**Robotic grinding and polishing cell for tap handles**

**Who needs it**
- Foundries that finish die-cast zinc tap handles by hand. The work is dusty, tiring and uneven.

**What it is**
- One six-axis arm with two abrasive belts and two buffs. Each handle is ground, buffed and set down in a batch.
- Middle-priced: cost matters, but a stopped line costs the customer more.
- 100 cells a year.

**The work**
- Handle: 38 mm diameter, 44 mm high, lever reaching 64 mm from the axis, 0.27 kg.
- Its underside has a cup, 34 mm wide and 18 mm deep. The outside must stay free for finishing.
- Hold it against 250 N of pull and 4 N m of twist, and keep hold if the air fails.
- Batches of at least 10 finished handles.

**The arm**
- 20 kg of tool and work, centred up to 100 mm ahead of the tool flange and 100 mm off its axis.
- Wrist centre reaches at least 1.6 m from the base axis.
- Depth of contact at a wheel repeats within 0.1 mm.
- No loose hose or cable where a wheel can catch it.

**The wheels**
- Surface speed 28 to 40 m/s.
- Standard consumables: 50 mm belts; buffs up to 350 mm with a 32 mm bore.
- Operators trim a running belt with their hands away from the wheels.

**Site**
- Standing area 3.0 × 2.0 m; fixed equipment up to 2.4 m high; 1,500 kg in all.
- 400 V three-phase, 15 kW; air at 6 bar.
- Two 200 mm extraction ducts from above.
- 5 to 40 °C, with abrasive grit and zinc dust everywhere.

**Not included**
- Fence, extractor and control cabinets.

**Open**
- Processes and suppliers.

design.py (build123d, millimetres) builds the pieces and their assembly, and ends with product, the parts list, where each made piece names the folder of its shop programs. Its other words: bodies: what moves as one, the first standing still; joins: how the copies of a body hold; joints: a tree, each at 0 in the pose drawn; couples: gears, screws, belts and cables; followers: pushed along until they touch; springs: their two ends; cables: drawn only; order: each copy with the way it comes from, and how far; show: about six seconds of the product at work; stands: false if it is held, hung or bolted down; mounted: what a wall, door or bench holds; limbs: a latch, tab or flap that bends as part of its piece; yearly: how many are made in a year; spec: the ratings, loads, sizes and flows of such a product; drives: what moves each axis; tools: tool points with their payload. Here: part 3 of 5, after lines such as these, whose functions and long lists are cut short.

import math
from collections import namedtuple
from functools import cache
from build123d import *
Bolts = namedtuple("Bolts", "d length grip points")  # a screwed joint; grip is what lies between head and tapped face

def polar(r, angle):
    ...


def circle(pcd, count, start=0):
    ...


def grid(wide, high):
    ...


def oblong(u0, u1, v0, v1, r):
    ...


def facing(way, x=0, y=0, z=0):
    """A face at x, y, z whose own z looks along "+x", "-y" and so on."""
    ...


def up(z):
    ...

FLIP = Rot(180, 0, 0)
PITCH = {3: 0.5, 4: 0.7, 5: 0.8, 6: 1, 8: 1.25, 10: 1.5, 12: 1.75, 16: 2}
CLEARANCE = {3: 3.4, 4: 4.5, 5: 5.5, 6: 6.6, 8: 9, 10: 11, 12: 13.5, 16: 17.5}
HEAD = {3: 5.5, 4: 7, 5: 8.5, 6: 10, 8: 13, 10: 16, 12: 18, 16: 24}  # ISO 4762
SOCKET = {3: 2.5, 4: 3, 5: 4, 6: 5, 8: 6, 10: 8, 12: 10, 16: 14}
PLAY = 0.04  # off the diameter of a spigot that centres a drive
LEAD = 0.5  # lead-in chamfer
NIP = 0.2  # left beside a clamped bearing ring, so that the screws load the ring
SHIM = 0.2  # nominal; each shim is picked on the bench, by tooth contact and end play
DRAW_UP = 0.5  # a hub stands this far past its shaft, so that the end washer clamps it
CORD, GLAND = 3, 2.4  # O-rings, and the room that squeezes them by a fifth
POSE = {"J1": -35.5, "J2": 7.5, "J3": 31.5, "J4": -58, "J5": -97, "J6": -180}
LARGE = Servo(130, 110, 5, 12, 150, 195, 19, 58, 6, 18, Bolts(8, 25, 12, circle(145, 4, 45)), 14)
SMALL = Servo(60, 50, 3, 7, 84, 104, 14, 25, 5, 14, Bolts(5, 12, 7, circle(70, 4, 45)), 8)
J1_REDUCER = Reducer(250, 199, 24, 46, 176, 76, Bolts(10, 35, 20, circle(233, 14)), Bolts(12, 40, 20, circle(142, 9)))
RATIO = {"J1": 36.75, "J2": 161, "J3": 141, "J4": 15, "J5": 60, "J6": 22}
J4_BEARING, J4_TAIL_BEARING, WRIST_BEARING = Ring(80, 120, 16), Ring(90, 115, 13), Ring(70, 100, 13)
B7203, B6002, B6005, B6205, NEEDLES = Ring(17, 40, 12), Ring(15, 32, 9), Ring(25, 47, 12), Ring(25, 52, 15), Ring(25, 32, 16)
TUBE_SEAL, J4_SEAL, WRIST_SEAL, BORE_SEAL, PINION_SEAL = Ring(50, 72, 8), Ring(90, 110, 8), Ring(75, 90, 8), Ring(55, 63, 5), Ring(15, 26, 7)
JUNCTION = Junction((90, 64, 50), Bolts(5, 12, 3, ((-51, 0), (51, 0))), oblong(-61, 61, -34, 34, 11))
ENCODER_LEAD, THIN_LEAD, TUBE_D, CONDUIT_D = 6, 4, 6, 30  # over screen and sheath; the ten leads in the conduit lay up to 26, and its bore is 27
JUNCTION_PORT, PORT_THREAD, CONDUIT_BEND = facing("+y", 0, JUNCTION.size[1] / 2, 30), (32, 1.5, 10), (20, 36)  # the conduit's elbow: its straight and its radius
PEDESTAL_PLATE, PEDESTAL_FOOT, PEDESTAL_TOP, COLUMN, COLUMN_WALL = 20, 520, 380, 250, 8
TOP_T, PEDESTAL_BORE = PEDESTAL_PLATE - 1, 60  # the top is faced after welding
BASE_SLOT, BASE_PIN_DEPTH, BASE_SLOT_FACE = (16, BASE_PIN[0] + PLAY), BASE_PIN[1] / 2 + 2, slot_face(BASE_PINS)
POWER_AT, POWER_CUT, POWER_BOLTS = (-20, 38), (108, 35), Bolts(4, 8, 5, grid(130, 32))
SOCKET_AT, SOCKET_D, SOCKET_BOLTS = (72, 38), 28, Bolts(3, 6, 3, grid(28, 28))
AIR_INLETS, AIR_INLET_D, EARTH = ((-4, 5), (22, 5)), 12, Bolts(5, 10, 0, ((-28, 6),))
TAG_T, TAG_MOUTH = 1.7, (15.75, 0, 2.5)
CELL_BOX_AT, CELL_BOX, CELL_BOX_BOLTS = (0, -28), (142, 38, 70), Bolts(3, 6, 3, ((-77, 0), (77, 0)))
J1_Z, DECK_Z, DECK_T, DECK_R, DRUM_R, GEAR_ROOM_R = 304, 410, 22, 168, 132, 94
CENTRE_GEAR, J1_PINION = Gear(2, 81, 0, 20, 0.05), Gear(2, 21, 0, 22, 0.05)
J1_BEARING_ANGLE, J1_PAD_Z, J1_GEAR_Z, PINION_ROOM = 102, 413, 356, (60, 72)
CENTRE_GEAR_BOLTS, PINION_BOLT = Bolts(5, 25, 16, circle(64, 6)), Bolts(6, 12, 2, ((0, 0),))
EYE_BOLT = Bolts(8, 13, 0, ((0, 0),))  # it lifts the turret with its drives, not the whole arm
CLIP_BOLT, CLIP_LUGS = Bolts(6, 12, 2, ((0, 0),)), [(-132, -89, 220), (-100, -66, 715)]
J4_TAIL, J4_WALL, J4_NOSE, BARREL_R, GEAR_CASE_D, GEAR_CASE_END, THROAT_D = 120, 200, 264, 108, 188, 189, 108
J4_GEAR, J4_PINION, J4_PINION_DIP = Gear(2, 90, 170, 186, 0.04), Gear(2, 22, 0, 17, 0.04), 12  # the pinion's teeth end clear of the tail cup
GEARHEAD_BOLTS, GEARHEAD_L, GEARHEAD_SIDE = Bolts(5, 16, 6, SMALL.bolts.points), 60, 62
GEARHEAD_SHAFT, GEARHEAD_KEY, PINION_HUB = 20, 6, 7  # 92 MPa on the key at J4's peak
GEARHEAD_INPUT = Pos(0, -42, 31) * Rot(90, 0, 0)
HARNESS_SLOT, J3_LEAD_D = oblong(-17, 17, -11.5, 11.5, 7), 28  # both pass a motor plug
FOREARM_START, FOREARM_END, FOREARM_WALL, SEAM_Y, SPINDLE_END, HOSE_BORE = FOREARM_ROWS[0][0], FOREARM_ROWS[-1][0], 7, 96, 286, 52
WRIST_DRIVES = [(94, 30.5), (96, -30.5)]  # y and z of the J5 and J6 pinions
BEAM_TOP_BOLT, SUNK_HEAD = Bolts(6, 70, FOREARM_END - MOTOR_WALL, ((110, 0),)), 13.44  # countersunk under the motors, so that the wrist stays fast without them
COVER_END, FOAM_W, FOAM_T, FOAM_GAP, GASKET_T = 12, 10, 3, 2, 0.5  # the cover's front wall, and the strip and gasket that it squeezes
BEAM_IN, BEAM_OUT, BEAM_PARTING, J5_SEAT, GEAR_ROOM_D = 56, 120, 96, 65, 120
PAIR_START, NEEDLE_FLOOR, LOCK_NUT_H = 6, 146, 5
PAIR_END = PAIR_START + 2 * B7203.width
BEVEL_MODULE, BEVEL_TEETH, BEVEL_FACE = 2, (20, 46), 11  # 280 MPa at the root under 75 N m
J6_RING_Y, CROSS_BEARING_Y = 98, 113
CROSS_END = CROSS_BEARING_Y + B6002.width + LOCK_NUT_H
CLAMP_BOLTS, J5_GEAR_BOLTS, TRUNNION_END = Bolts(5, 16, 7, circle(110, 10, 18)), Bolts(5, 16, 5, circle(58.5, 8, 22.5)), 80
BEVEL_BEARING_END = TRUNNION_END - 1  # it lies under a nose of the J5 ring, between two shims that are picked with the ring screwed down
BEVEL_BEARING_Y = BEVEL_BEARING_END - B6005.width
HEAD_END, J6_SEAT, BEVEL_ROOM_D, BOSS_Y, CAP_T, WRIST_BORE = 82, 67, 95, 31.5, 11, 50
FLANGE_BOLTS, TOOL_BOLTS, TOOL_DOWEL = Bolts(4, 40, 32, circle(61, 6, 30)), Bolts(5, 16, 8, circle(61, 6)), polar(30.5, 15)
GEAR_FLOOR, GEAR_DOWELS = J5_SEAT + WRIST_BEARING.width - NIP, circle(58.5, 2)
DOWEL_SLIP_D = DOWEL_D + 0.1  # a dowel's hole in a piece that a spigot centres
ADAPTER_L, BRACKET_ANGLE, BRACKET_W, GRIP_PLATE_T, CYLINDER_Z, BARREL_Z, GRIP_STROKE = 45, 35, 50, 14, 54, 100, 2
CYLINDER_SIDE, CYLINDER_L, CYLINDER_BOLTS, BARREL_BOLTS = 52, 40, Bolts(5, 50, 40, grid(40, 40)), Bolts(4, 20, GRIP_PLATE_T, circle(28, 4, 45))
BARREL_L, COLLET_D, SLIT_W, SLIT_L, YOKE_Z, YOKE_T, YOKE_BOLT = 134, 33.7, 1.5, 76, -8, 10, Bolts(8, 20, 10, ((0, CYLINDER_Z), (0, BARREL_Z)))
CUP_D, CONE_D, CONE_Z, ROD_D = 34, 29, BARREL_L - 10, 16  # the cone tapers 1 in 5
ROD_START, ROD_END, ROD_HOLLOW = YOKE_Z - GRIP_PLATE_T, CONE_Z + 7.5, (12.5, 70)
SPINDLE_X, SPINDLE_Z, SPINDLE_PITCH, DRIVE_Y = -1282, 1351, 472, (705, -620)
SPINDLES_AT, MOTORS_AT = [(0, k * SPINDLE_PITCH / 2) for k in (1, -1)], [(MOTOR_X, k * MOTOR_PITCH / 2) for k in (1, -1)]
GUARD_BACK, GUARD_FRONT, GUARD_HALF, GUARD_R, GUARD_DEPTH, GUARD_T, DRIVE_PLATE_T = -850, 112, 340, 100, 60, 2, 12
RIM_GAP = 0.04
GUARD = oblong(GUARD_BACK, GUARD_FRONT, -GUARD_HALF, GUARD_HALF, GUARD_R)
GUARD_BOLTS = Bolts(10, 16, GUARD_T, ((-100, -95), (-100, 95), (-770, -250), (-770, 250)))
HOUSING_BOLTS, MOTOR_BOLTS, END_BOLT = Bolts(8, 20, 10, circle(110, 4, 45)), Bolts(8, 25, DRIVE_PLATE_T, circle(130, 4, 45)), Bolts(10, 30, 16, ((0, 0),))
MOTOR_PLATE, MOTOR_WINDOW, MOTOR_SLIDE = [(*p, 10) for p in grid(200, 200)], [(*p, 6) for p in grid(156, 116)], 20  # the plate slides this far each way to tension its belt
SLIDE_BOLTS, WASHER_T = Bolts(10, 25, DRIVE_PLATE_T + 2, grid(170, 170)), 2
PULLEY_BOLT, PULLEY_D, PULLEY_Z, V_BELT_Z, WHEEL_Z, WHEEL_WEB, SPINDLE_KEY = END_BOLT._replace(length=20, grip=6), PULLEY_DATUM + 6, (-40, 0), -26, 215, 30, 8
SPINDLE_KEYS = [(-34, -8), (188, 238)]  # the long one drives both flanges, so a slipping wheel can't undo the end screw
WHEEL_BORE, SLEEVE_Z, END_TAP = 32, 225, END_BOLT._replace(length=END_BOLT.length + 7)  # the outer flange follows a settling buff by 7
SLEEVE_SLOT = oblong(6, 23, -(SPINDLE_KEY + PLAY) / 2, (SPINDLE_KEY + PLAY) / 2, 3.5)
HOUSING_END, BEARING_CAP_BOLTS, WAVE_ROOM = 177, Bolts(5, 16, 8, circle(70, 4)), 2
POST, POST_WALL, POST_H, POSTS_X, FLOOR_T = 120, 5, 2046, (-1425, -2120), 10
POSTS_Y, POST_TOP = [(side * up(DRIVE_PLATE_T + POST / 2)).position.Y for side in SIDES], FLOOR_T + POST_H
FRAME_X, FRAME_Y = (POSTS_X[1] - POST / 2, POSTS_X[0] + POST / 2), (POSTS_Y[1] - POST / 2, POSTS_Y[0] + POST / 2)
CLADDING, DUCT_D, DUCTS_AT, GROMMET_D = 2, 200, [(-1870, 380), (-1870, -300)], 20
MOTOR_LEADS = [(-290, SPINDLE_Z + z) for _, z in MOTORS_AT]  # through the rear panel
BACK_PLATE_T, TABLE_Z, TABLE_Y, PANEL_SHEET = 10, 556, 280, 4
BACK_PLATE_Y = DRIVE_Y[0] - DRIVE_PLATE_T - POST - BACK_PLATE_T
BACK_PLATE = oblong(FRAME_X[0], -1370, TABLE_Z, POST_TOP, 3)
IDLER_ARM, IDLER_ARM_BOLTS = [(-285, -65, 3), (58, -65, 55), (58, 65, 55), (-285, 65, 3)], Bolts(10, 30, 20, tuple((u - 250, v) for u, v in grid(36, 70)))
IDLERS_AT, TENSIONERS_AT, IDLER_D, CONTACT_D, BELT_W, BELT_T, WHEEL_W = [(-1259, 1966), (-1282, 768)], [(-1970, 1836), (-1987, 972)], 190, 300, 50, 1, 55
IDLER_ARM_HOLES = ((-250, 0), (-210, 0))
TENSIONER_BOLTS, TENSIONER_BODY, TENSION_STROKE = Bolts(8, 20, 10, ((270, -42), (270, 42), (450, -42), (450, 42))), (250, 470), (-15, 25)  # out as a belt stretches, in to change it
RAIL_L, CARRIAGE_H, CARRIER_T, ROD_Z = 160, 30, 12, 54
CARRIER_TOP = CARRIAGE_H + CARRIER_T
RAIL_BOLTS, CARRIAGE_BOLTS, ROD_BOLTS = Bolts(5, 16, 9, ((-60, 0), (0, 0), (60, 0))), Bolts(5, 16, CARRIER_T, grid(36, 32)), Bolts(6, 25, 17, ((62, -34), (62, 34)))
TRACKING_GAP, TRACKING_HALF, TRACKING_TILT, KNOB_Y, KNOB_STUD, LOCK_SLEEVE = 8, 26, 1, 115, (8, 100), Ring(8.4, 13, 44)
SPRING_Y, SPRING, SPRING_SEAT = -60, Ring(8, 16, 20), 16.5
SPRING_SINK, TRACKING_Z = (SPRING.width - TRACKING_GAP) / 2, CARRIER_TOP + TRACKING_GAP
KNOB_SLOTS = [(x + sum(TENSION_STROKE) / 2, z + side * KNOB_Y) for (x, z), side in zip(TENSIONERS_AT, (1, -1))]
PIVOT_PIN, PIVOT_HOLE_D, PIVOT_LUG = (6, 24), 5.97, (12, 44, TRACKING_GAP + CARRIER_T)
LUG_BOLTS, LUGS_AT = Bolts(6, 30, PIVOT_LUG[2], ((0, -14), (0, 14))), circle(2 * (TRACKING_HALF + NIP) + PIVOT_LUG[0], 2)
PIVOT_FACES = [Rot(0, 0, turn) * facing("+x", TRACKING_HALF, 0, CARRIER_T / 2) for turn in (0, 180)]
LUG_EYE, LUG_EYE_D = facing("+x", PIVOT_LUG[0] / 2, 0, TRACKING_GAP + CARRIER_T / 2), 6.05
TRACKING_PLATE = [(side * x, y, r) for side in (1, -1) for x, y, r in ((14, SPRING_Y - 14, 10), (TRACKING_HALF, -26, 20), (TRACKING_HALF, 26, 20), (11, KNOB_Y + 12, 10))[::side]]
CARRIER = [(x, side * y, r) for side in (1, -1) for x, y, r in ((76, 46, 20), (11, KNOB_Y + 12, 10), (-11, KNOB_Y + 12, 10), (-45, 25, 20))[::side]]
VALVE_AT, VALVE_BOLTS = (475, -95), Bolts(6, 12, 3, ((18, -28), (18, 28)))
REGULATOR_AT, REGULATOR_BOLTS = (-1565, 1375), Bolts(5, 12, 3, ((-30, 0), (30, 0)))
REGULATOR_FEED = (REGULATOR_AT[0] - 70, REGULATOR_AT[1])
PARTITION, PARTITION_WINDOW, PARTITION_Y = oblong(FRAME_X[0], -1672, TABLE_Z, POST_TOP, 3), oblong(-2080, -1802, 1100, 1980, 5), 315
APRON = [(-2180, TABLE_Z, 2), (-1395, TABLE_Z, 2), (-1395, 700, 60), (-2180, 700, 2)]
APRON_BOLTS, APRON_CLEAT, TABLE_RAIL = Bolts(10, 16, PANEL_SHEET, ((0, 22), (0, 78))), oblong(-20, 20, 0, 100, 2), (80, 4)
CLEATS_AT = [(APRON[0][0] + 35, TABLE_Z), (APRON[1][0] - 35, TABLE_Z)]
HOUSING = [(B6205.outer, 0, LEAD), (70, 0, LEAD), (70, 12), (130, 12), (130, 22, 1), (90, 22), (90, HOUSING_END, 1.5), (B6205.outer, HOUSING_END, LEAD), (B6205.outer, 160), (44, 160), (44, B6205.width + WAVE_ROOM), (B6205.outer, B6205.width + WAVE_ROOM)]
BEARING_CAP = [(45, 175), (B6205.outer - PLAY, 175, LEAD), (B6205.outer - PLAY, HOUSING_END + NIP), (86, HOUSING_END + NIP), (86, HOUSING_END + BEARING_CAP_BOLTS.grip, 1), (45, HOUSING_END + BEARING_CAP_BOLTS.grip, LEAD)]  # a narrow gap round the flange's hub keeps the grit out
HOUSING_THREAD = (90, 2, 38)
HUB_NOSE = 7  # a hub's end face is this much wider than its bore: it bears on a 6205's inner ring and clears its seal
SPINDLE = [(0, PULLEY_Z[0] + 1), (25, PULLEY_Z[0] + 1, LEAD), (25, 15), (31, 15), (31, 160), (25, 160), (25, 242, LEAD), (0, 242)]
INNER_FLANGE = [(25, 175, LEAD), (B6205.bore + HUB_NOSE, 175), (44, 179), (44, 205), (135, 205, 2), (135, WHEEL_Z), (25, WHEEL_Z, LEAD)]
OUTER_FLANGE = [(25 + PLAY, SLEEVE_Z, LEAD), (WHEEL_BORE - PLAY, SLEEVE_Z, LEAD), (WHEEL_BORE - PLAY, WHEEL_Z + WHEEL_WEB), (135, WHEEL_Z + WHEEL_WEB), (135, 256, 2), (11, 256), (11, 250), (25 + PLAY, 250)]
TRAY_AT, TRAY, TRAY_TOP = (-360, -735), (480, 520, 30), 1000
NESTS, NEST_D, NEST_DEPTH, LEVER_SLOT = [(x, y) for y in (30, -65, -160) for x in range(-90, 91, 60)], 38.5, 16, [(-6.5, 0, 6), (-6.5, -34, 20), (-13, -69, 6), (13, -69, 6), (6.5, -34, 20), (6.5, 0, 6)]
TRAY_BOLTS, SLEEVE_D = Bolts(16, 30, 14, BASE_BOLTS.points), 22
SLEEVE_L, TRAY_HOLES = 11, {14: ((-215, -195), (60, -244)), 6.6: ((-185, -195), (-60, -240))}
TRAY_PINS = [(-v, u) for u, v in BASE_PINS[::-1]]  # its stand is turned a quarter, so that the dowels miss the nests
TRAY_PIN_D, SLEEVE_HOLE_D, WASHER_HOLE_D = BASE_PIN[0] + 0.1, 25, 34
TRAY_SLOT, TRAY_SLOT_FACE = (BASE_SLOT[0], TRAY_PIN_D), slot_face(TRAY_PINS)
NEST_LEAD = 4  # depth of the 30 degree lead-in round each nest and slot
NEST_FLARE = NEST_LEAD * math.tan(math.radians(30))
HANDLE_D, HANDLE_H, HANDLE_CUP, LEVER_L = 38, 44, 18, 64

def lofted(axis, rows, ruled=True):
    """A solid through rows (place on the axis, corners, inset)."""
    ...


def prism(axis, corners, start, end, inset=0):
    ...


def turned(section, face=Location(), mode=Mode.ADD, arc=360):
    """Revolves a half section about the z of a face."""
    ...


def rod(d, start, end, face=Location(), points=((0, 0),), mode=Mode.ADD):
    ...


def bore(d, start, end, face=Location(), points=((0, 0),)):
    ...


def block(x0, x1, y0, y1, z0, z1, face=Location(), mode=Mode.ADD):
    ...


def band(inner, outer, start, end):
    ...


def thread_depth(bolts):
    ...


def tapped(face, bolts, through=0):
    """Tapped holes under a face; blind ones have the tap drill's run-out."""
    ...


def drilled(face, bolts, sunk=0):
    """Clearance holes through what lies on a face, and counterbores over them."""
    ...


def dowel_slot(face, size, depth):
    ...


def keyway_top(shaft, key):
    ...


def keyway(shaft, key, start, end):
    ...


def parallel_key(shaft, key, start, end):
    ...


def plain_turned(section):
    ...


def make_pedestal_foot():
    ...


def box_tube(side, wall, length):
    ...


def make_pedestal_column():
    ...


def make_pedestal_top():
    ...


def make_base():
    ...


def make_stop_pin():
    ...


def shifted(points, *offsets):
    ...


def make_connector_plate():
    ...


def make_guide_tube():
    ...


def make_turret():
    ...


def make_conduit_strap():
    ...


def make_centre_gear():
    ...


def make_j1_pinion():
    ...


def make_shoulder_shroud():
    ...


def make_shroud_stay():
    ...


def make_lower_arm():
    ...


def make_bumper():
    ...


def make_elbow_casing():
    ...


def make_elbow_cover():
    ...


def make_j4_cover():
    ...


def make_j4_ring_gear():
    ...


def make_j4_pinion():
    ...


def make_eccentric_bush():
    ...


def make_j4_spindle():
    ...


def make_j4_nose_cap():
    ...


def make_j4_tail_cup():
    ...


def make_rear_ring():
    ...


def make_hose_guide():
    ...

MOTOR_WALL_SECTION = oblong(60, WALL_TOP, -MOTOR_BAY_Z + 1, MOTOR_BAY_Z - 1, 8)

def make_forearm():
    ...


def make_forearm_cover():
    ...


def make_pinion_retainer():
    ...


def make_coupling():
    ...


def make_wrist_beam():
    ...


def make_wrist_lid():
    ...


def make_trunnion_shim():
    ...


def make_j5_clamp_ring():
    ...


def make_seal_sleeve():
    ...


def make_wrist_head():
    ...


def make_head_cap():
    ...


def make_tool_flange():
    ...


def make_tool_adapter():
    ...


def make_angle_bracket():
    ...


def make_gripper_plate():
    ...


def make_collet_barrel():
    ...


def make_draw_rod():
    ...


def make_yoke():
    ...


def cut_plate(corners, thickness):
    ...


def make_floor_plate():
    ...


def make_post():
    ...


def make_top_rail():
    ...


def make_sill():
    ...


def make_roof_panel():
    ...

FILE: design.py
def make_rear_panel():
    with BuildPart() as panel:
        add(prism("z", oblong(POSTS_Y[1], PARTITION_Y, FLOOR_T + POST / 2, POST_TOP + POST / 2, 5), 0, CLADDING))
        bore(GROMMET_D, 0, CLADDING, points=MOTOR_LEADS)
    return panel.part


def make_table_leg():
    return box_tube(POST, POST_WALL, TABLE_Z - 2 * FLOOR_T)


def make_table_top():
    return cut_plate(oblong(FRAME_X[0], -1345, TABLE_Y - 10, BACK_PLATE_Y + BACK_PLATE_T, 5), FLOOR_T)


def make_table_side():
    return cut_plate(oblong(TABLE_Y + 20, DRIVE_Y[0] - 35, 40, TABLE_Z - 25, 3), PANEL_SHEET)


def make_table_rail():
    return box_tube(*TABLE_RAIL, POSTS_X[0] - POSTS_X[1] - POST)


def make_apron():
    with BuildPart() as sheet:
        add(prism("z", APRON, 0, PANEL_SHEET))
        for at in CLEATS_AT:
            drilled(Pos(*at), APRON_BOLTS)
    return sheet.part


def make_apron_cleat():
    with BuildPart() as cleat:
        add(prism("z", APRON_CLEAT, 0, FLOOR_T))
        tapped(up(FLOOR_T), APRON_BOLTS, FLOOR_T)
    return cleat.part


def make_partition():
    with BuildPart() as plate:
        add(prism("z", PARTITION, 0, FLOOR_T))
        add(prism("z", PARTITION_WINDOW, 0, FLOOR_T), mode=Mode.SUBTRACT)
    return plate.part


def make_back_plate():
    with BuildPart() as plate:
        add(prism("z", BACK_PLATE, 0, BACK_PLATE_T))
        bore(240, 0, BACK_PLATE_T, points=shifted(MOTORS_AT, (SPINDLE_X, SPINDLE_Z)))
        bore(AIR_INLET_D, 0, BACK_PLATE_T, points=[REGULATOR_FEED])
        with BuildSketch(), Locations(*KNOB_SLOTS):
            SlotCenterToCenter(TENSION_STROKE[1] - TENSION_STROKE[0], LOCK_SLEEVE.outer + 2)
        extrude(amount=BACK_PLATE_T, mode=Mode.SUBTRACT)
        for places, bolts in ((IDLERS_AT, IDLER_ARM_BOLTS), (TENSIONERS_AT, TENSIONER_BOLTS), (TENSIONERS_AT, RAIL_BOLTS), (shifted(TENSIONERS_AT, VALVE_AT), VALVE_BOLTS), ([REGULATOR_AT], REGULATOR_BOLTS)):
            for at in places:
                tapped(Pos(*at, BACK_PLATE_T), bolts, BACK_PLATE_T)
    return plate.part


def make_idler_arm():
    with BuildPart() as arm:
        add(prism("z", IDLER_ARM, 0, IDLER_ARM_BOLTS.grip))
        bore(16.5, 0, IDLER_ARM_BOLTS.grip)
        bore(9, 0, IDLER_ARM_BOLTS.grip, points=IDLER_ARM_HOLES)
        drilled(Location(), IDLER_ARM_BOLTS)
    return arm.part


SPRING_SEATS = [(0, side * SPRING_Y) for side in (1, -1)]  # the carrier takes the knob at either end
CARRIER_TAPS = [ROD_BOLTS, LUG_BOLTS._replace(points=shifted(LUG_BOLTS.points, *LUGS_AT)), Bolts(*KNOB_STUD, 0, ((0, KNOB_Y), (0, -KNOB_Y)))]


def make_tension_carrier():
    with BuildPart() as plate:
        add(prism("z", CARRIER, 0, CARRIER_T))
        bore(SPRING_SEAT, CARRIER_T - SPRING_SINK, CARRIER_T, points=SPRING_SEATS)
        drilled(Location(), CARRIAGE_BOLTS)
        for bolts in CARRIER_TAPS:
            tapped(up(CARRIER_T), bolts, CARRIER_T)
    return plate.part

def make_tracking_plate():
    with BuildPart() as plate:
        add(prism("z", TRACKING_PLATE, 0, CARRIER_T))
        bore(SPRING_SEAT, 0, SPRING_SINK, points=SPRING_SEATS[:1])
        for face in PIVOT_FACES:
            bore(PIVOT_HOLE_D, 0, -PIVOT_PIN[1] / 2 - 1, face)
        tapped(up(CARRIER_T), Bolts(16, 0, 0, ((0, 0),)), CARRIER_T)
    return plate.part


def make_pivot_lug():
    with BuildPart() as lug:
        Box(*PIVOT_LUG, align=(Align.CENTER, Align.CENTER, Align.MIN))
        bore(LUG_EYE_D, 0, -PIVOT_LUG[0], LUG_EYE)
        drilled(Location(), LUG_BOLTS)
    return lug.part


def make_drive_plate():
    with BuildPart() as plate:
        add(prism("z", GUARD, 0, DRIVE_PLATE_T))
        for spindle, motor in zip(SPINDLES_AT, MOTORS_AT):
            bore(70.5, 0, DRIVE_PLATE_T, points=[spindle])
            tapped(Pos(*spindle, DRIVE_PLATE_T), HOUSING_BOLTS, DRIVE_PLATE_T)
            add(Pos(*motor) * prism("z", MOTOR_WINDOW, 0, DRIVE_PLATE_T), mode=Mode.SUBTRACT)
        with BuildSketch(), Locations(*shifted(SLIDE_BOLTS.points, *MOTORS_AT)):
            SlotCenterToCenter(2 * MOTOR_SLIDE, CLEARANCE[SLIDE_BOLTS.d])
        extrude(amount=DRIVE_PLATE_T, mode=Mode.SUBTRACT)
        tapped(up(DRIVE_PLATE_T), GUARD_BOLTS, DRIVE_PLATE_T)
    return plate.part


def make_motor_plate():
    with BuildPart() as plate:
        add(prism("z", MOTOR_PLATE, 0, DRIVE_PLATE_T))
        bore(110.5, 0, DRIVE_PLATE_T)  # IEC flange FT130
        drilled(Location(), MOTOR_BOLTS)
        tapped(up(DRIVE_PLATE_T), SLIDE_BOLTS, DRIVE_PLATE_T)
    return plate.part


def make_guard_face():
    with BuildPart() as plate:
        add(prism("z", GUARD, 0, GUARD_T))
        drilled(Location(), GUARD_BOLTS)
    return plate.part


def make_guard_rim():
    with BuildPart() as rim:
        add(prism("z", GUARD, 0, GUARD_DEPTH))
        add(prism("z", GUARD, 0, GUARD_DEPTH, GUARD_T), mode=Mode.SUBTRACT)
        split(bisect_by=Plane.XZ.offset(RIM_GAP / 2))  # two halves, welded together
    return rim.part


def make_spindle_housing():
    with BuildPart() as housing:
        turned(HOUSING)
        drilled(up(DRIVE_PLATE_T), HOUSING_BOLTS)
        tapped(up(HOUSING_END), BEARING_CAP_BOLTS)
    return housing.part


def make_bearing_cap():
    with BuildPart() as cap:
        turned(BEARING_CAP)
        drilled(up(HOUSING_END), BEARING_CAP_BOLTS)
    return cap.part


def key_face(start, end):
    return facing("+x", B6205.bore / 2 - 4, 0, (start + end) / 2)


def key_bar(start, end, face=Location(), mode=Mode.ADD):
    with BuildSketch(Plane(face)) as slot:
        SlotOverall(end - start, SPINDLE_KEY, rotation=90)
    extrude(slot.sketch, 7, mode=mode)


def make_spindle():
    with BuildPart() as spindle:
        turned(SPINDLE)
        tapped(up(SPINDLE[-1][1]), END_TAP)
        tapped(up(SPINDLE[0][1]) * FLIP, END_BOLT)
        for span in SPINDLE_KEYS:
            key_bar(*span, key_face(*span), Mode.SUBTRACT)
    return spindle.part


def make_inner_flange():
    with BuildPart() as flange:
        turned(INNER_FLANGE)
        keyway(B6205.bore, SPINDLE_KEY, 170, WHEEL_Z)
    return flange.part


def make_outer_flange():
    with BuildPart() as flange:
        turned(OUTER_FLANGE)
        add(prism("z", SLEEVE_SLOT, SLEEVE_Z, WHEEL_Z + WHEEL_WEB), mode=Mode.SUBTRACT)
    return flange.part


def make_tray_column():
    return box_tube(POST, POST_WALL, TRAY_TOP - TRAY[2] - PEDESTAL_PLATE - TOP_T)


def make_nest_tray():
    with BuildPart() as tray:
        block(-TRAY[0] / 2, TRAY[0] / 2, -TRAY[1] / 2, TRAY[1] / 2, 0, TRAY[2])
        bore(NEST_D, TRAY[2] - NEST_DEPTH, TRAY[2], points=NESTS)
        add([Pos(*at) * prism("z", LEVER_SLOT, TRAY[2] - NEST_DEPTH, TRAY[2]) for at in NESTS], mode=Mode.SUBTRACT)
        add([Pos(*at, TRAY[2]) * lofted("z", [(-NEST_LEAD, LEVER_SLOT, 0), (0, LEVER_SLOT, -NEST_FLARE)]) for at in NESTS], mode=Mode.SUBTRACT)
        with Locations(*[(*at, TRAY[2] - NEST_LEAD / 2) for at in NESTS]):
            Cone(NEST_D / 2, NEST_D / 2 + NEST_FLARE, NEST_LEAD, mode=Mode.SUBTRACT)
        bore(TRAY_PIN_D, 0, BASE_PIN_DEPTH, points=TRAY_PINS[:1])
        dowel_slot(TRAY_SLOT_FACE, TRAY_SLOT, BASE_PIN_DEPTH)
        bore(SLEEVE_HOLE_D, 0, SLEEVE_L, points=TRAY_BOLTS.points)
        bore(WASHER_HOLE_D, SLEEVE_L, TRAY[2], points=TRAY_BOLTS.points)
        for d, points in TRAY_HOLES.items():
            bore(d, 0, TRAY[2], points=points)
    return tray.part


# ---- Bought parts. A servo stands on z = 0 with its shaft toward -z; a reducer's output looks along +z.


def hexagon(flats, start, end, face=Location(), mode=Mode.ADD):
    with BuildSketch(Plane(face * up(start))) as six:
        RegularPolygon(flats / 2, 6, major_radius=False)
    extrude(six.sketch, end - start, mode=mode)


def cap_screw(d, length):
    with BuildPart() as screw:
        turned([(0, -length), (d, -length, d / 10), (d, 0), (HEAD[d], 0), (HEAD[d], d, d / 10), (0, d)])
        hexagon(SOCKET[d], d / 2, d, mode=Mode.SUBTRACT)
    return screw.part


def sunk_screw(d, length):
    with BuildPart() as screw:
        turned([(0, -length), (d, -length, d / 10), (d, (d - SUNK_HEAD) / 2), (SUNK_HEAD, 0), (0, 0)])
        hexagon(4, -2.6, 0, mode=Mode.SUBTRACT)
    return screw.part


def grub_screw(d, length):
    with BuildPart() as screw:
        turned([(0, -length), (d, -length, d / 10), (d, 0), (0, 0)])
        hexagon(d / 2, -d / 2, 0, mode=Mode.SUBTRACT)
    return screw.part


def nut(d, flats, height, collar=0):
    with BuildPart() as piece:
        hexagon(flats, 0, height)
        if collar:
            turned([(0, height), (0.94 * flats, height), (0.8 * flats, height + collar), (0, height + collar)])
        bore(d, 0, height + collar)
    return piece.part


def lock_nut(d, outer):
    with BuildPart() as piece:
        turned([(d, 0), (outer - 4, 0), (outer, 1), (outer, LOCK_NUT_H), (d, LOCK_NUT_H)])
        with PolarLocations(outer / 2, 4):
            Box(4, 4, 2 * LOCK_NUT_H, mode=Mode.SUBTRACT)
    return piece.part


def dowel(d, length):
    return plain_turned([(0, 0), (d, 0, d / 12), (d, length, d / 12), (0, length)])


def earth_tag():
    with BuildPart() as tag:
        rod(8.5, 0, TAG_T)
        block(0, 10, -2.2, 2.2, 0, TAG_T)
        rod(4.8, 8.75, TAG_MOUTH[0], facing("+x", z=TAG_MOUTH[2]))
        bore(5.3, 0, TAG_T)
    return tag.part


def washer(inner, outer, thickness):
    return plain_turned(band(inner, outer, 0, thickness))


def circlip():
    with BuildPart() as clip:
        turned(band(23.9, 31, 0, 1.2), arc=330)
    return clip.part


def wave_washer():
    """Three waves, drawn a tenth into each face that it presses on."""
    rise = (WAVE_ROOM + 0.2 - 0.5) / 2
    rims = [Edge.make_spline([(*polar(d / 2, a), rise - 0.1 + polar(rise, 3 * a)[0]) for a in range(0, 360, 15)], periodic=True) for d in (44, B6205.outer - 1)]
    with BuildPart() as spring:
        add(Solid.extrude(Face.make_surface_from_curves(*rims), (0, 0, 0.5)))
    return spring.part


def o_ring(inner, cord=CORD):
    """Drawn round, reaching into the faces that squeeze it."""
    with BuildPart() as ring:
        Torus((inner + cord) / 2, cord / 2)
    return ring.part


def bearing_ring(size, outer):
    """Where a bearing takes thrust, its rolling elements are drawn as a ridge on the inner ring."""
    low, mid, high = (size.bore + (size.outer - size.bore) * f for f in (0.35, 0.66, 0.8))
    w = size.width
    if size in (B6002, B6005, B6205):
        joint = size.bore + 0.32 * (size.outer - size.bore)
        return plain_turned([(joint + 0.1, 0), (size.outer, 0, 0.3), (size.outer, w, 0.3), (joint + 0.1, w)] if outer else band(size.bore, joint, 0, w))
    if outer:
        return plain_turned([(size.outer, 0, 0.3), (size.outer, w, 0.3), (mid, w), (mid, 0.7 * w), (high, w / 2), (mid, 0.3 * w), (mid, 0)])
    return plain_turned([(size.bore, 0, 0.3), (low, 0), (low, 0.3 * w), (mid - 0.1, 0.3 * w), (high - 0.1, w / 2), (mid - 0.1, 0.7 * w), (low, 0.7 * w), (low, w), (size.bore, w, 0.3)])


def shaft_seal(size):
    d, outer, w = size
    return plain_turned([(d, 0), (outer, 0, 0.3), (outer, w, 0.3), (outer - 2.4, w), (outer - 2.4, 0.3 * w), (d + 4, 0.3 * w), (d + 4, 0.9 * w), (d + 2, 0.9 * w), (d, 0.7 * w), (d + 1.5, 0.3 * w)])


def servo_section(m, start, end):
    """The square frame, with its corners cut back for the screws."""
    reach = math.hypot(*m.bolts.points[0]) - HEAD[m.bolts.d] / 2 - 1
    with BuildSketch(Plane.XY.offset(start)) as section:
        Rectangle(m.side, m.side)
        Rectangle(2 * reach, 2 * reach, rotation=45, mode=Mode.INTERSECT)
    extrude(section.sketch, end - start)


def servo_plugs(m):
    """The keyed power and encoder plugs, as x0, x1, y0, y1, z0, z1."""
    return (m.side / 2, m.side / 2 + m.lead + 8, -10, 10, m.body - 30, m.body - 4), (m.side * 0.4 - 2, m.side * 0.4 + 9, -7, 7, m.length - 16, m.length - 3)


def servo_case(m):
    with BuildPart() as case:
        add(prism("z", [(*p, m.side / 9) for p in grid(m.side, m.side)], 0, m.flange))
        servo_section(m, m.flange, m.body)
        turned([(0, -m.pilot_h), (m.pilot - PLAY, -m.pilot_h, LEAD), (m.pilot - PLAY, 0), (0, 0)])
        block(*servo_plugs(m)[0])
        bore(m.side * 0.85, m.flange + 3, m.body - 5)
        bore(m.shaft + 6.1, -m.pilot_h, m.flange + 3)
        bore(m.shaft + 0.1, 0, m.body)
        drilled(Location(), m.bolts)
    return case.part


def servo_stator(m):
    return plain_turned(band(m.side / 2 + 1, m.side * 0.85, m.flange + 3, m.body * 0.68))


def servo_brake(m):
    return plain_turned(band(m.shaft + 2, m.side * 0.85, m.body * 0.76, m.body - 5))


def servo_encoder(m):
    with BuildPart() as cap:
        turned([(m.side * 0.6, m.body), (m.side * 0.8, m.body), (m.side * 0.8, m.length, m.side / 15), (0, m.length), (0, m.length - 8), (m.side * 0.6, m.length - 8)])
        block(*servo_plugs(m)[1])
    return cap.part


def servo_rotor(m):
    """Shaft, magnets, brake disc and encoder disc."""
    shoulder, disc = J1_PINION.end - m.shaft_l - DRAW_UP if m is LARGE else -m.pilot_h, m.body * 0.76 - 0.2
    with BuildPart() as rotor:
        turned([(0, -m.shaft_l), (m.shaft, -m.shaft_l, LEAD), (m.shaft, shoulder), (m.shaft + 6, shoulder), (m.shaft + 6, m.flange + 3.1), (m.side / 2, m.flange + 3.1), (m.side / 2, m.body * 0.66), (m.shaft, m.body * 0.66),
                (m.shaft, disc - 3), (m.side * 0.7, disc - 3), (m.side * 0.7, disc), (m.shaft, disc), (m.shaft, m.body + 4), (m.side / 2, m.body + 4), (m.side / 2, m.body + 6), (0, m.body + 6)])
        parallel_key(m.shaft, m.key, 2 - m.shaft_l, 2 - m.shaft_l + m.key_l)
        if m is LARGE:
            tapped(up(-m.shaft_l) * FLIP, PINION_BOLT)
    return rotor.part


def carrier_section(r, gap=0):
    d = r.output - PLAY + gap
    return [(0, -r.back), (d, -r.back), (d, 0), (d + 8, 4), (d + 8, 20), (d, 24), (d, r.front), (0, r.front)]


def input_section(r, start, gap=0):
    d = r.input - PLAY + gap
    return [(0, start), (d, start), (d, 12 - gap), (d + 8, 12 - gap), (d + 8, 26 + gap), (0, 26 + gap)]


def reducer_case(r):
    with BuildPart() as case:
        grip = r.case_bolts.grip
        turned([(0, -r.back), (r.spigot - PLAY, -r.back, 1), (r.spigot - PLAY, 0), (r.flange, 0), (r.flange, grip, 1), (r.spigot, grip), (r.spigot, r.front - 16, 1), (0, r.front - 16)])
        turned(carrier_section(r, 0.1), mode=Mode.SUBTRACT)
        drilled(Location(), r.case_bolts)
    return case.part


def reducer_carrier(r):
    with BuildPart() as carrier:
        turned(carrier_section(r))
        turned(input_section(r, -r.back, 0.1), mode=Mode.SUBTRACT)
        if r is J1_REDUCER:
            bore(TUBE_SEAL.bore + 1, 0, r.front)
        tapped(up(r.front), r.output_bolts)
    return carrier.part


J1_SLEEVE_END = J1_Z - J1_GEAR_Z - 4


def j1_reducer_input():
    with BuildPart() as sleeve:
        turned(input_section(J1_REDUCER, J1_SLEEVE_END))
        bore(TUBE_SEAL.bore + 3, J1_SLEEVE_END, 30)
        tapped(up(J1_SLEEVE_END) * FLIP, CENTRE_GEAR_BOLTS)
    return sleeve.part


def reducer_input(r, m):
    with BuildPart() as gear:
        turned(input_section(r, -13.5))
        bore(m.shaft, -13.5, 10)
        keyway(m.shaft, m.key, -13.5, 10)
    return gear.part


def gearhead_case():
    with BuildPart() as case:
        turned([(0, -6), (SMALL.pilot - PLAY, -6, LEAD), (SMALL.pilot - PLAY, 0), (56, 0), (56, GEARHEAD_L, 3), (0, GEARHEAD_L)])
        add(prism("z", [(*p, 7) for p in grid(GEARHEAD_SIDE, GEARHEAD_SIDE)], 0, GEARHEAD_BOLTS.grip))
        rod(38, -30, 0, GEARHEAD_INPUT)
        add(GEARHEAD_INPUT * prism("z", [(*p, 7) for p in grid(SMALL.side, SMALL.side)], -9, 0))
        turned([(0, -6), (25.1, -6), (25.1, 13.9), (44, 13.9), (44, 19.1), (20.1, 19.1), (20.1, 52), (0, 52)], mode=Mode.SUBTRACT)
        turned([(0, 0), (SMALL.pilot, 0), (SMALL.pilot, -4), (23.1, -4), (23.1, -13.9), (30.1, -13.9), (30.1, -19.1), (23.1, -19.1), (23.1, -32), (0, -32)], GEARHEAD_INPUT, Mode.SUBTRACT)
        drilled(Location(), GEARHEAD_BOLTS)
        tapped(GEARHEAD_INPUT, SMALL.bolts, 9)
    return case.part


def gearhead_output():
    with BuildPart() as shaft:
        shoulder = J4_GEAR.end + PINION_HUB - J4_WALL
        turned([(0, -25), (GEARHEAD_SHAFT, -25, LEAD), (GEARHEAD_SHAFT, shoulder), (25, shoulder), (25, 14), (43, 14), (43, 19), (20, 19), (20, 51), (0, 51)])
        parallel_key(GEARHEAD_SHAFT, GEARHEAD_KEY, -24.5, shoulder - 0.5)
        tapped(up(-25) * FLIP, PINION_BOLT)
    return shaft.part


def gearhead_input():
    with BuildPart() as sleeve:
        rod(23, -31, -5)
        rod(30, -19, -14)
        bore(SMALL.shaft, -26, -5)
        keyway(SMALL.shaft, SMALL.key, -26, -5)
    return sleeve.part


def crown_gaps(count, start, end):
    """The slanted tooth gaps of a hypoid ring."""
    with Locations(up((start + end) / 2)), PolarLocations(44, count):
        Box(17, 2.2, abs(end - start), rotation=(0, 0, 30), mode=Mode.SUBTRACT)


def hypoid_pinion():
    """Along the forearm, measured from the beam's root."""
    with BuildPart() as shaft:
        turned([(0, -31), (SMALL.shaft, -31, LEAD), (SMALL.shaft, -13), (PINION_SEAL.bore, -13), (PINION_SEAL.bore, 0), (B7203.bore, 0, LEAD), (B7203.bore, PAIR_END), (NEEDLES.bore, PAIR_END, LEAD),
                (NEEDLES.bore, NEEDLE_FLOOR - 1, LEAD), (21, NEEDLE_FLOOR - 1), (16, NEEDLE_FLOOR + 6), (16, 159), (13, 162), (13, 182, 1), (0, 182)])
        add(pinion_key(), mode=Mode.SUBTRACT)
    return shaft.part


def pinion_key():
    with BuildPart() as key:
        block(4, 9, -SMALL.key / 2, SMALL.key / 2, -29, -15)
    return key.part


def j5_hypoid_ring():
    """Its lip clamps the bearing's inner ring; its web lies on the trunnion shim."""
    tips, lip, nose = WRIST_DRIVES[0][0] - 6.8, J5_SEAT + WRIST_BEARING.width + SHIM, BEVEL_BEARING_END + SHIM + PLAY
    with BuildPart() as ring:
        turned([(41, nose), (46, nose), (46, TRUNNION_END + SHIM), (70, TRUNNION_END + SHIM), (70, lip), (80, lip), (80, 81.5), (100, 81.5), (100, tips), (76, tips), (76, 85), (41, 85)])
        crown_gaps(RATIO["J5"], tips - 2, tips)
        drilled(up(TRUNNION_END), J5_GEAR_BOLTS)
        bore(DOWEL_SLIP_D, TRUNNION_END, TRUNNION_END + 4, points=GEAR_DOWELS)  # blind, which keeps the dowels in
    return ring.part


def j6_hypoid_ring():
    tips = WRIST_DRIVES[1][0] + 6.8
    with BuildPart() as ring:
        turned([(18, J6_RING_Y), (36, J6_RING_Y), (36, 105), (76, 105), (76, tips), (100, tips), (100, 110), (24, 112), (21, CROSS_BEARING_Y), (18, CROSS_BEARING_Y)])
        crown_gaps(2 * RATIO["J6"], tips, tips + 2)
        keyway(18, 6, J6_RING_Y, CROSS_BEARING_Y)
    return ring.part


BEVEL_TOE = 1 - 2 * BEVEL_FACE / (BEVEL_MODULE * math.hypot(*BEVEL_TEETH))


def bevel_rim(count, mate):
    """The toothed part of a half section: root and tip at the toe, then tip and root at the heel."""
    heel, out = Vector(count, mate) * (BEVEL_MODULE / 2), Vector(mate, -count).normalized() * BEVEL_MODULE
    root, tip = heel - out * 1.5, heel + out
    return [(2 * p.X, p.Y) for p in (root * BEVEL_TOE, tip * BEVEL_TOE, tip, root)]


def bevel_teeth(count, mate, phase):
    """Tooth gaps on a pitch cone whose tip is the origin."""
    cone = Vector(count, 0, mate) * (BEVEL_MODULE / 2)
    gap = [Vector(p) * BEVEL_MODULE for p in ((-1.25, -0.45), (0, -0.85), (1.5, -1.55), (1.5, 1.55), (0, 0.85), (-1.25, 0.45))]
    ends = [Plane(cone * f, x_dir=(mate, 0, -count), z_dir=cone) * Wire.make_polygon([p * f for p in gap]) for f in (BEVEL_TOE - 0.03, 1.03)]
    tooth_gap = Solid.make_loft(ends, True)
    add([Rot(0, 0, phase + (k + 0.5) * 360 / count) * tooth_gap for k in range(count)], mode=Mode.SUBTRACT)


def bevel_pinion():
    """On the J5 axis, in one with the cross shaft."""
    with BuildPart() as shaft:
        rim, shoulder = bevel_rim(*BEVEL_TEETH), BEVEL_BEARING_Y
        turned([(0, rim[0][1]), *rim, (31, 48), (31, shoulder), (25, shoulder), (25, BEVEL_BEARING_END), (23.9, BEVEL_BEARING_END), (23.9, BEVEL_BEARING_END + 1.3), (25, BEVEL_BEARING_END + 1.3), (25, J6_RING_Y - SHIM), (18, J6_RING_Y - SHIM),
                (18, CROSS_BEARING_Y - DRAW_UP), (B6002.bore, CROSS_BEARING_Y - DRAW_UP), (B6002.bore, CROSS_END, LEAD), (0, CROSS_END)])
        bevel_teeth(*BEVEL_TEETH, 0)
        add(cross_shaft_key(), mode=Mode.SUBTRACT)
    return shaft.part


def cross_shaft_key():
    with BuildPart() as key:
        block(5.5, 11.5, -3, 3, J6_RING_Y, CROSS_BEARING_Y - 1)
    return key.part


def bevel_ring():
    with BuildPart() as ring:
        rim = bevel_rim(*BEVEL_TEETH[::-1])
        turned([(WRIST_BORE, 0, 1), (BORE_SEAL.bore, 0, LEAD), (BORE_SEAL.bore, rim[0][1]), *rim, (80, 28), (62, 30), (62, 44), (72, 48), (80, 62), (80, J6_SEAT), (70, J6_SEAT), (70, 63 - NIP), (WRIST_BORE, 63 - NIP)])
        bevel_teeth(*BEVEL_TEETH[::-1], 180 / BEVEL_TEETH[1] - POSE["J6"])
        tapped(up(63 - NIP), FLANGE_BOLTS)
    return ring.part


def panel_socket():
    with BuildPart() as socket:
        add(prism("z", [(*p, 4) for p in grid(36, 36)], 0, 3))
        turned([(0, -18), (SOCKET_D, -18), (SOCKET_D, 20, 1), (24, 20), (24, 6), (0, 6)])
        block(10, 13, -1.5, 1.5, 6, 20)
        rod(1.6, 6, 16, points=circle(16, 10) + circle(7, 4))
        drilled(Location(), SOCKET_BOLTS)
    return socket.part


def power_socket():
    with BuildPart() as socket:
        add(prism("z", [(*p, 5) for p in grid(140, 43)], 0, POWER_BOLTS.grip))
        add(prism("z", [(*p, 4) for p in grid(120, 43)], 0, 29))
        add(prism("z", [(*p, 2) for p in grid(*POWER_CUT)], -18, 0, 0.5))
        add(prism("z", [(*p, 2) for p in grid(*POWER_CUT)], 22, 29), mode=Mode.SUBTRACT)
        bore(6, 8, 22, points=[(u, v) for u in (-38, -23, -8) for v in (-7, 7)])
        bore(4, 8, 22, points=[(7, v) for v in (-9, 0, 9)])
        bore(2.5, 8, 22, points=[(u, v) for u in (20, 26.5, 33, 39.5) for v in range(-12, 13, 6)])
        drilled(Location(), POWER_BOLTS)
    return socket.part


def cell_box():
    with BuildPart() as box:
        add(prism("z", [(*p, 4) for p in grid(*CELL_BOX[:2])], -CELL_BOX[2], 8))
        add(prism("z", [(*p, 4) for p in grid(CELL_BOX[0] + 22, CELL_BOX[1] + 6)], 0, 3))
        drilled(Location(), CELL_BOX_BOLTS)
    return box.part


def standoff(d, flats, length, stud):
    with BuildPart() as post:
        hexagon(flats, 0, length)
        rod(d, -stud, 0)
        bore(d, length - 2 * d, length)
    return post.part


def air_inlet():
    with BuildPart() as union:
        hexagon(19, 0, 6)
        rod(AIR_INLET_D, -16, 16)
        bore(4, -16, 16)
    return union.part


def cable_bush(hole, length, ways):
    with BuildPart() as bush:
        rod(hole + 1, 0, length)
        for d, *at in ways:
            bore(d, 0, length, points=[at])
    return bush.part


def foam_strip():
    """Laid over the motor wall, from seam to seam."""
    with BuildPart() as strip:
        start = FOREARM_END - (COVER_END + FOAM_W) / 2
        add(prism("x", MOTOR_WALL_SECTION, start, start + FOAM_W, -FOAM_T))
        add(prism("x", MOTOR_WALL_SECTION, start, start + FOAM_W), mode=Mode.SUBTRACT)
        split(bisect_by=Plane.XZ.offset(-SEAM_Y - GASKET_T), keep=Keep.BOTTOM)
    return strip.part


def slot_grommet():
    with BuildPart() as sleeve:
        add(prism("z", HARNESS_SLOT, -9, -0.5, -0.3))
        add(prism("z", HARNESS_SLOT, -9, -0.5, 2), mode=Mode.SUBTRACT)
    return sleeve.part


def junction(box):
    with BuildPart() as case:
        add(prism("z", [(*p, 5) for p in grid(*box.size[:2])], 0, box.size[2]))
        add(prism("z", [(*p, 5) for p in grid(box.size[0] + 24, 16)], 0, box.bolts.grip))
        drilled(Location(), box.bolts)
        if box is JUNCTION:
            bore(PORT_THREAD[0], 0, -PORT_THREAD[2] - 3, JUNCTION_PORT)
    return case.part


def conduit_elbow():
    (d, _, stud), (straight, radius) = PORT_THREAD, CONDUIT_BEND
    with BuildPart() as elbow:
        with BuildSketch(Plane.XY.offset(straight)):
            Circle(CONDUIT_D / 2 + 3)
            Circle(CONDUIT_D / 2, mode=Mode.SUBTRACT)
        revolve(axis=Axis((radius, 0, straight), (0, 1, 0)), revolution_arc=90)
        rod(CONDUIT_D + 6, 0, straight)
        hexagon(38, 0, 8)
        rod(d, -stud, 0)
        bore(CONDUIT_D - 3, -stud, straight)
    return elbow.part


def p_clip(d, eye):
    with BuildPart() as clip:
        block(eye[0], 6, -5, 5, 0, CLIP_BOLT.grip)
        rod(14, 0, CLIP_BOLT.grip)
        turned(band(d, 2 * eye[2], -7, 7), facing("+y", *eye))
        drilled(Location(), CLIP_BOLT)
    return clip.part


def eye_bolt():
    with BuildPart() as eye:
        turned([(0, -EYE_BOLT.length), (8, -EYE_BOLT.length), (8, 0), (20, 0), (16, 6), (0, 6)])
        with Locations(Pos(0, 0, 18) * Rot(90, 0, 0)):
            Torus(14, 4)
    return eye.part

CYLINDER_PORTS = [(CYLINDER_SIDE / 2 + 18, 0, z) for z in (9, 30)]


def grip_cylinder():
    with BuildPart() as body:
        add(prism("z", [(*p, 5) for p in grid(CYLINDER_SIDE, CYLINDER_SIDE)], 0, CYLINDER_L))
        for turn in (0, 90, 180):
            for x in (-7, 7):
                block(x - 2, x + 2, CYLINDER_SIDE / 2 - 3, 30, 0, CYLINDER_L, Rot(0, 0, turn), Mode.SUBTRACT)  # slots for the reed switches
        block(CYLINDER_SIDE / 2, CYLINDER_SIDE / 2 + 10, -9, 9, 1, CYLINDER_L - 2)  # the pilot check valves
        for x, _, z in CYLINDER_PORTS:
            hexagon(12, CYLINDER_SIDE / 2, x, facing("+x", z=z))
            bore(4, 0, x, facing("+x", z=z))
        turned([(0, 0), (16.1, 0), (16.1, 7), (24, 7), (24, 12), (40, 12), (40, 27), (24, 27), (24, 33), (0, 33)], mode=Mode.SUBTRACT)
        drilled(Location(), CYLINDER_BOLTS)
    return body.part


def grip_piston():
    with BuildPart() as piston:
        turned([(0, ROD_START), (16, ROD_START, LEAD), (16, 15), (39.9, 15), (39.9, 27 - GRIP_STROKE), (0, 27 - GRIP_STROKE)])
        tapped(up(ROD_START) * FLIP, YOKE_BOLT._replace(points=((0, 0),)))
    return piston.part


def tap_handle():
    """Crown on z = 0, cup upward, lever toward -y."""
    with BuildPart() as handle:
        turned([(0, 0), (HANDLE_D, 0, 2), (HANDLE_D, HANDLE_H), (CUP_D, HANDLE_H, 1), (CUP_D, HANDLE_H - HANDLE_CUP), (0, HANDLE_H - HANDLE_CUP)])
        add(prism("y", oblong(-6, 6, 1, 13, 4), -LEVER_L, -CUP_D / 2 - 0.2))
    return handle.part


def induction_motor():
    with BuildPart() as motor:
        turned([(0, -3), (110, -3), (110, 0), (160, 0), (160, 20), (176, 30), (176, 235), (198, 235), (198, 315, 14), (0, 315)])
        with Locations(up(135)), PolarLocations(92, 24):
            Box(14, 4, 190)
        block(80, 135, -45, 45, 145, 225)  # terminal box
        turned([(0, -3), (36.1, -3), (36.1, 59.9), (90.5, 59.9), (90.5, 200.1), (0, 200.1)], mode=Mode.SUBTRACT)
        tapped(FLIP, MOTOR_BOLTS)
    return motor.part


MOTOR_SHAFT_END = -60
SET_SCREW = facing("+x", keyway_top(28, SPINDLE_KEY) - 0.3 + 8, 0, -8.5)  # its tip bears on the motor's key


def induction_rotor():
    with BuildPart() as rotor:
        turned([(0, MOTOR_SHAFT_END), (28, MOTOR_SHAFT_END, 1), (28, 0), (36, 0), (36, 60), (90, 60), (90, 200), (0, 200)])
        parallel_key(28, SPINDLE_KEY, MOTOR_SHAFT_END + 5, -5)
    return rotor.part


def v_pulley(shaft, set_screw=0):
    with BuildPart() as pulley:
        turned([(shaft, PULLEY_Z[0]), (PULLEY_D, PULLEY_Z[0], 1), (PULLEY_D, V_BELT_Z - 6.5), (PULLEY_D - 24, V_BELT_Z - 2.6), (PULLEY_D - 24, V_BELT_Z + 2.6), (PULLEY_D, V_BELT_Z + 6.5), (PULLEY_D, -14, 1), (50, -14), (50, -3), (shaft + HUB_NOSE, 0), (shaft, 0)])
        keyway(shaft, SPINDLE_KEY, *PULLEY_Z)
        if set_screw:
            bore(set_screw, 0, -8, SET_SCREW)
    return pulley.part


def belt_loop(wheels, grow, z):
    """The line of a belt round wheels (x, y, diameter), given anticlockwise."""
    runs = []
    for (x0, y0, d0), (x1, y1, d1) in zip(wheels, [*wheels[1:], wheels[0]]):
        out = Vector(*polar(1, math.degrees(math.atan2(y1 - y0, x1 - x0) - math.acos((d0 - d1) / 2 / math.hypot(x1 - x0, y1 - y0)))))
        runs.append(Edge.make_line(Vector(x0, y0, z) + out * (d0 / 2 + grow), Vector(x1, y1, z) + out * (d1 / 2 + grow)))
    return Wire([e for a, b in zip(runs, [*runs[1:], runs[0]]) for e in (a, Edge.make_tangent_arc(a @ 1, a % 1, b @ 0))])


def v_belt():
    wheels = [(0, 0, PULLEY_D), (math.dist(SPINDLES_AT[0], MOTORS_AT[0]), 0, PULLEY_D)]
    with BuildPart() as belt:
        path = belt_loop(wheels, 0, V_BELT_Z)
        sweep(Face(Wire.make_polygon([(0, -PULLEY_D / 2 + y, V_BELT_Z + z) for y, z in ((0, -6.5), (10, -3.25), (10, 3.25), (0, 6.5))])), path)
    return belt.part


def abrasive_belt(k):
    wheels = [(SPINDLE_X, SPINDLE_Z + SPINDLES_AT[k][1], CONTACT_D), (*IDLERS_AT[k], IDLER_D), (*TENSIONERS_AT[k], IDLER_D)][:: 1 - 2 * k]
    with BuildPart() as belt:
        extrude(Face(belt_loop(wheels, BELT_T, 0), [belt_loop(wheels, 0, 0)]), BELT_W, dir=(0, 0, 1))
    return belt.part


def tyre(outer, grooves, crown):
    flat = [(outer, WHEEL_W / 3), (outer, 2 * WHEEL_W / 3)] if crown else []
    with BuildPart() as tread:
        turned([(outer - 30, 0), (outer - 2 * crown, 0), *flat, (outer - 2 * crown, WHEEL_W), (outer - 30, WHEEL_W)])
        with Locations(up(WHEEL_W / 2)), PolarLocations(outer / 2, grooves):
            Box(14, 5, 1.4 * WHEEL_W, rotation=(25, 0, 0), mode=Mode.SUBTRACT)
    return tread.part


def contact_wheel():
    rim = CONTACT_D - 30
    return plain_turned([(WHEEL_BORE, 0), (rim, 0), (rim, WHEEL_W), (rim - 18, WHEEL_W), (rim - 30, WHEEL_WEB - 8), (150, WHEEL_WEB), (WHEEL_BORE, WHEEL_WEB)])


def idler_wheel():
    rim = IDLER_D - 30
    with BuildPart() as wheel:
        turned([(25.1, 0), (rim, 0), (rim, WHEEL_W), (rim - 14, WHEEL_W), (rim - 24, 38), (92, 38), (86, WHEEL_W), (66, WHEEL_W), (66, 40), (25.1, 40)])
        bore(14, 0, WHEEL_W, points=circle(114, 4, 45))
    return wheel.part


def idler_axle(reach, stud):
    with BuildPart() as axle:
        turned([(0, -reach - stud), (16, -reach - stud, 1), (16, -reach), (36, -reach), (36, -0.1), (25, -0.1), (25, 40.1), (44, 40.1), (44, 43), (0, 43)])
        hexagon(24, 43, 53)
    return axle.part


def profile_rail():
    with BuildPart() as rail:
        block(-RAIL_L / 2, RAIL_L / 2, -10, 10, 0, 17.5)
        for side in (1, -1):
            block(-RAIL_L / 2, RAIL_L / 2, 7.3 * side, 10 * side, 6, 12, mode=Mode.SUBTRACT)
        bore(6, 0, RAIL_BOLTS.grip, points=RAIL_BOLTS.points)
        bore(9.5, RAIL_BOLTS.grip, 17.5, points=RAIL_BOLTS.points)
    return rail.part


def rail_carriage():
    with BuildPart() as carriage:
        block(-38.75, 38.75, -22, 22, 4.6, CARRIAGE_H)
        for half, start, end in ((10.05, 0, 6.05), (7.35, 6, 12), (10.05, 11.95, 17.55)):
            block(-40, 40, -half, half, start, end, mode=Mode.SUBTRACT)
        tapped(up(CARRIAGE_H), CARRIAGE_BOLTS, 6)
    return carriage.part


def tension_cylinder():
    start, end = TENSIONER_BODY
    with BuildPart() as body:
        block(start, end, -52, 52, 0, TENSIONER_BOLTS.grip)
        add(prism("x", oblong(-33, 33, 2, 76, 7), start, end))
        for y in (-14, 14):
            block(start + 25, end - 25, y - 3, y + 3, 72, 80, mode=Mode.SUBTRACT)
        bore(16.1, start, end - 50, facing("+x", z=ROD_Z), ((-18, 0), (18, 0)))
        for x in (start + 14, end - 14):
            hexagon(14, 33, 50, facing("+y", x, 0, 55))
        drilled(Location(), TENSIONER_BOLTS)
    return body.part


def tension_slide():
    x = ROD_BOLTS.points[0][0]
    with BuildPart() as slide:
        block(x - 10, x + 10, -42, 42, CARRIER_TOP, 2 * ROD_Z - CARRIER_TOP)
        rod(16, x, TENSIONER_BODY[1] - 50 - TENSION_STROKE[1], facing("+x", z=ROD_Z), ((-18, 0), (18, 0)))
        drilled(up(CARRIER_TOP), ROD_BOLTS, sunk=8)
    return slide.part


def star_knob():
    d, length = KNOB_STUD
    with BuildPart() as knob:
        turned([(0, -length), (d, -length, 2), (d, 0), (14, 0), (14, 13), (40, 13), (40, 26, 3), (0, 26)])
        bore(12, 13, 26, points=circle(45, 7))
    return knob.part


def knurled_nut():
    return plain_turned([(8, 0), (16, 0), (16, 10.4), (32, 10.4, LEAD), (32, 18.4, LEAD), (8, 18.4)])


def belt_valve():
    with BuildPart() as valve:
        block(-30, 30, -40, 40, 0, VALVE_BOLTS.grip)
        block(-30, -27, -40, 40, 0, 60)
        add(prism("x", oblong(-34, 34, 22, 56, 3), -56, -30))
        turned([(0, 56), (16, 56), (7, 62), (7, 66), (12, 66), (12, 72, 2), (0, 72)], Pos(-43, -16))  # its toggle
        drilled(Location(), VALVE_BOLTS)
    return valve.part


def air_regulator():
    with BuildPart() as unit:
        block(-38, 38, -12, 12, 0, 3)
        block(-22, 22, -22, 22, 3, 52)
        turned([(0, -100), (10, -100), (10, -82), (34, -74, 3), (36, -22), (30, -22), (30, 30), (34, 30), (32, 72, 3), (0, 72)], facing("+y", z=30))
        turned([(0, 52), (40, 52), (40, 70, 2), (0, 70)])
        drilled(Location(), REGULATOR_BOLTS)
    return unit.part


def pleated_buff():
    with BuildPart() as buff:
        turned([(WHEEL_BORE, 0), (150, 0), (160, -8), (350, -3, 10), (350, 46, 16), (160, 44), (150, WHEEL_WEB), (WHEEL_BORE, WHEEL_WEB)])
        for z in (-8, 47):
            with Locations(up(z)), PolarLocations(132, 44):
                Box(96, 8, 8, rotation=(45, 0, 0), mode=Mode.SUBTRACT)
    return buff.part


def sisal_buff():
    return plain_turned([(WHEEL_BORE, 0), (320, 0, 4), (320, WHEEL_WEB, 4), (WHEEL_BORE, WHEEL_WEB)])


def housing_nut():
    with BuildPart() as nut:
        hexagon(105, 0, 14)
        turned([(90, 0), (122, 0, 4), (122, 14, 4), (90, 14)], mode=Mode.INTERSECT)
    return nut.part


def spindle_key(span):
    with BuildPart() as key:
        key_bar(*span)
    return key.part


# ---- Parts list

YELLOW, BLACK, RED, GREY, BLUE = "#e3b112 paint", "#2b2c2f paint", "#c62a3c paint", "#c9c8bf paint", "#34507c paint"
PIECES, SHAPES = {}, {}


def made(material, finish, *makers, **more):
    for maker in makers:
        folder = maker.__name__.removeprefix("make_")
        name = folder.replace("_", " ").capitalize()
        PIECES[name], SHAPES[name] = {"folder": folder, "material": material, "finish": finish, **more}, maker


def bought(name, sold_as, material, finish, grams, maker, *sizes, **more):
    PIECES[name], SHAPES[name] = {"bought": sold_as, "material": material, "finish": finish, "grams": grams, **more}, lambda: maker(*sizes)


def threads(face, bolts, depth=0, pitch=0):
    ends = [[list((face * Pos(u, v, z)).position) for z in (0, -(depth or thread_depth(bolts)))] for u, v in bolts.points]
    return [{"male": False, "d": bolts.d, "pitch": pitch or PITCH[bolts.d], "from": a, "to": b} for a, b in ends]


def thread(d, start, end, male=True, pitch=0):
    return [{"male": male, "d": d, "pitch": pitch or PITCH[d], "from": [0, 0, start], "to": [0, 0, end]}]


made("ductile iron", BLACK, make_base)
made("ductile iron", YELLOW, make_turret, make_lower_arm)
made("aluminium A356", YELLOW, make_elbow_casing, make_forearm)
made("aluminium A356", BLACK, make_wrist_beam, make_wrist_head)
made("ABS", "#e3b112 plastic", make_shoulder_shroud)
made("PA12", YELLOW, make_elbow_cover, make_forearm_cover)
made("PA12", "#3a3d42 paint", make_j4_cover)
made("alloy steel 42CrMo4", "steel", make_centre_gear, make_j4_ring_gear, make_j4_spindle, make_tool_flange)
made("case-hardening steel 16MnCr5", "steel", make_j1_pinion, make_j4_pinion)
made("alloy steel 42CrMo4", "steel", make_collet_barrel, make_draw_rod)
made("steel C45", "steel", make_guide_tube, make_coupling, make_spindle, make_yoke, make_j5_clamp_ring, make_eccentric_bush)
made("structural steel S355", "blackened steel", make_bumper, make_stop_pin)
made("steel C45", BLUE, make_inner_flange, make_outer_flange)
made("steel C45", "#8fa9cc paint", make_spindle_housing, threads=thread(HOUSING_THREAD[0], HOUSING_END - HOUSING_THREAD[2], HOUSING_END, pitch=HOUSING_THREAD[1]))
made("aluminium 6061-T6", "aluminium", make_j4_tail_cup, make_rear_ring, make_hose_guide, make_pinion_retainer, make_bearing_cap, make_tool_adapter, make_angle_bracket, make_gripper_plate, make_shroud_stay)
made("aluminium 6061-T6", BLACK, make_j4_nose_cap, make_wrist_lid, make_head_cap)
made("mild steel S235", "zinc steel", make_connector_plate, make_conduit_strap)
made("stainless steel 304", "steel", make_trunnion_shim)
made("bearing steel 100Cr6", "steel", make_seal_sleeve)
made("mild steel S235", GREY, make_pedestal_foot, make_pedestal_column, make_pedestal_top, make_tray_column, make_floor_plate, make_post, make_top_rail, make_sill, make_roof_panel, make_rear_panel, make_table_leg, make_table_top, make_table_side, make_table_rail, make_apron, make_apron_cleat, make_partition)
made("mild steel S235", "#3b3933 paint", make_back_plate, make_idler_arm, make_tension_carrier, make_tracking_plate, make_pivot_lug)
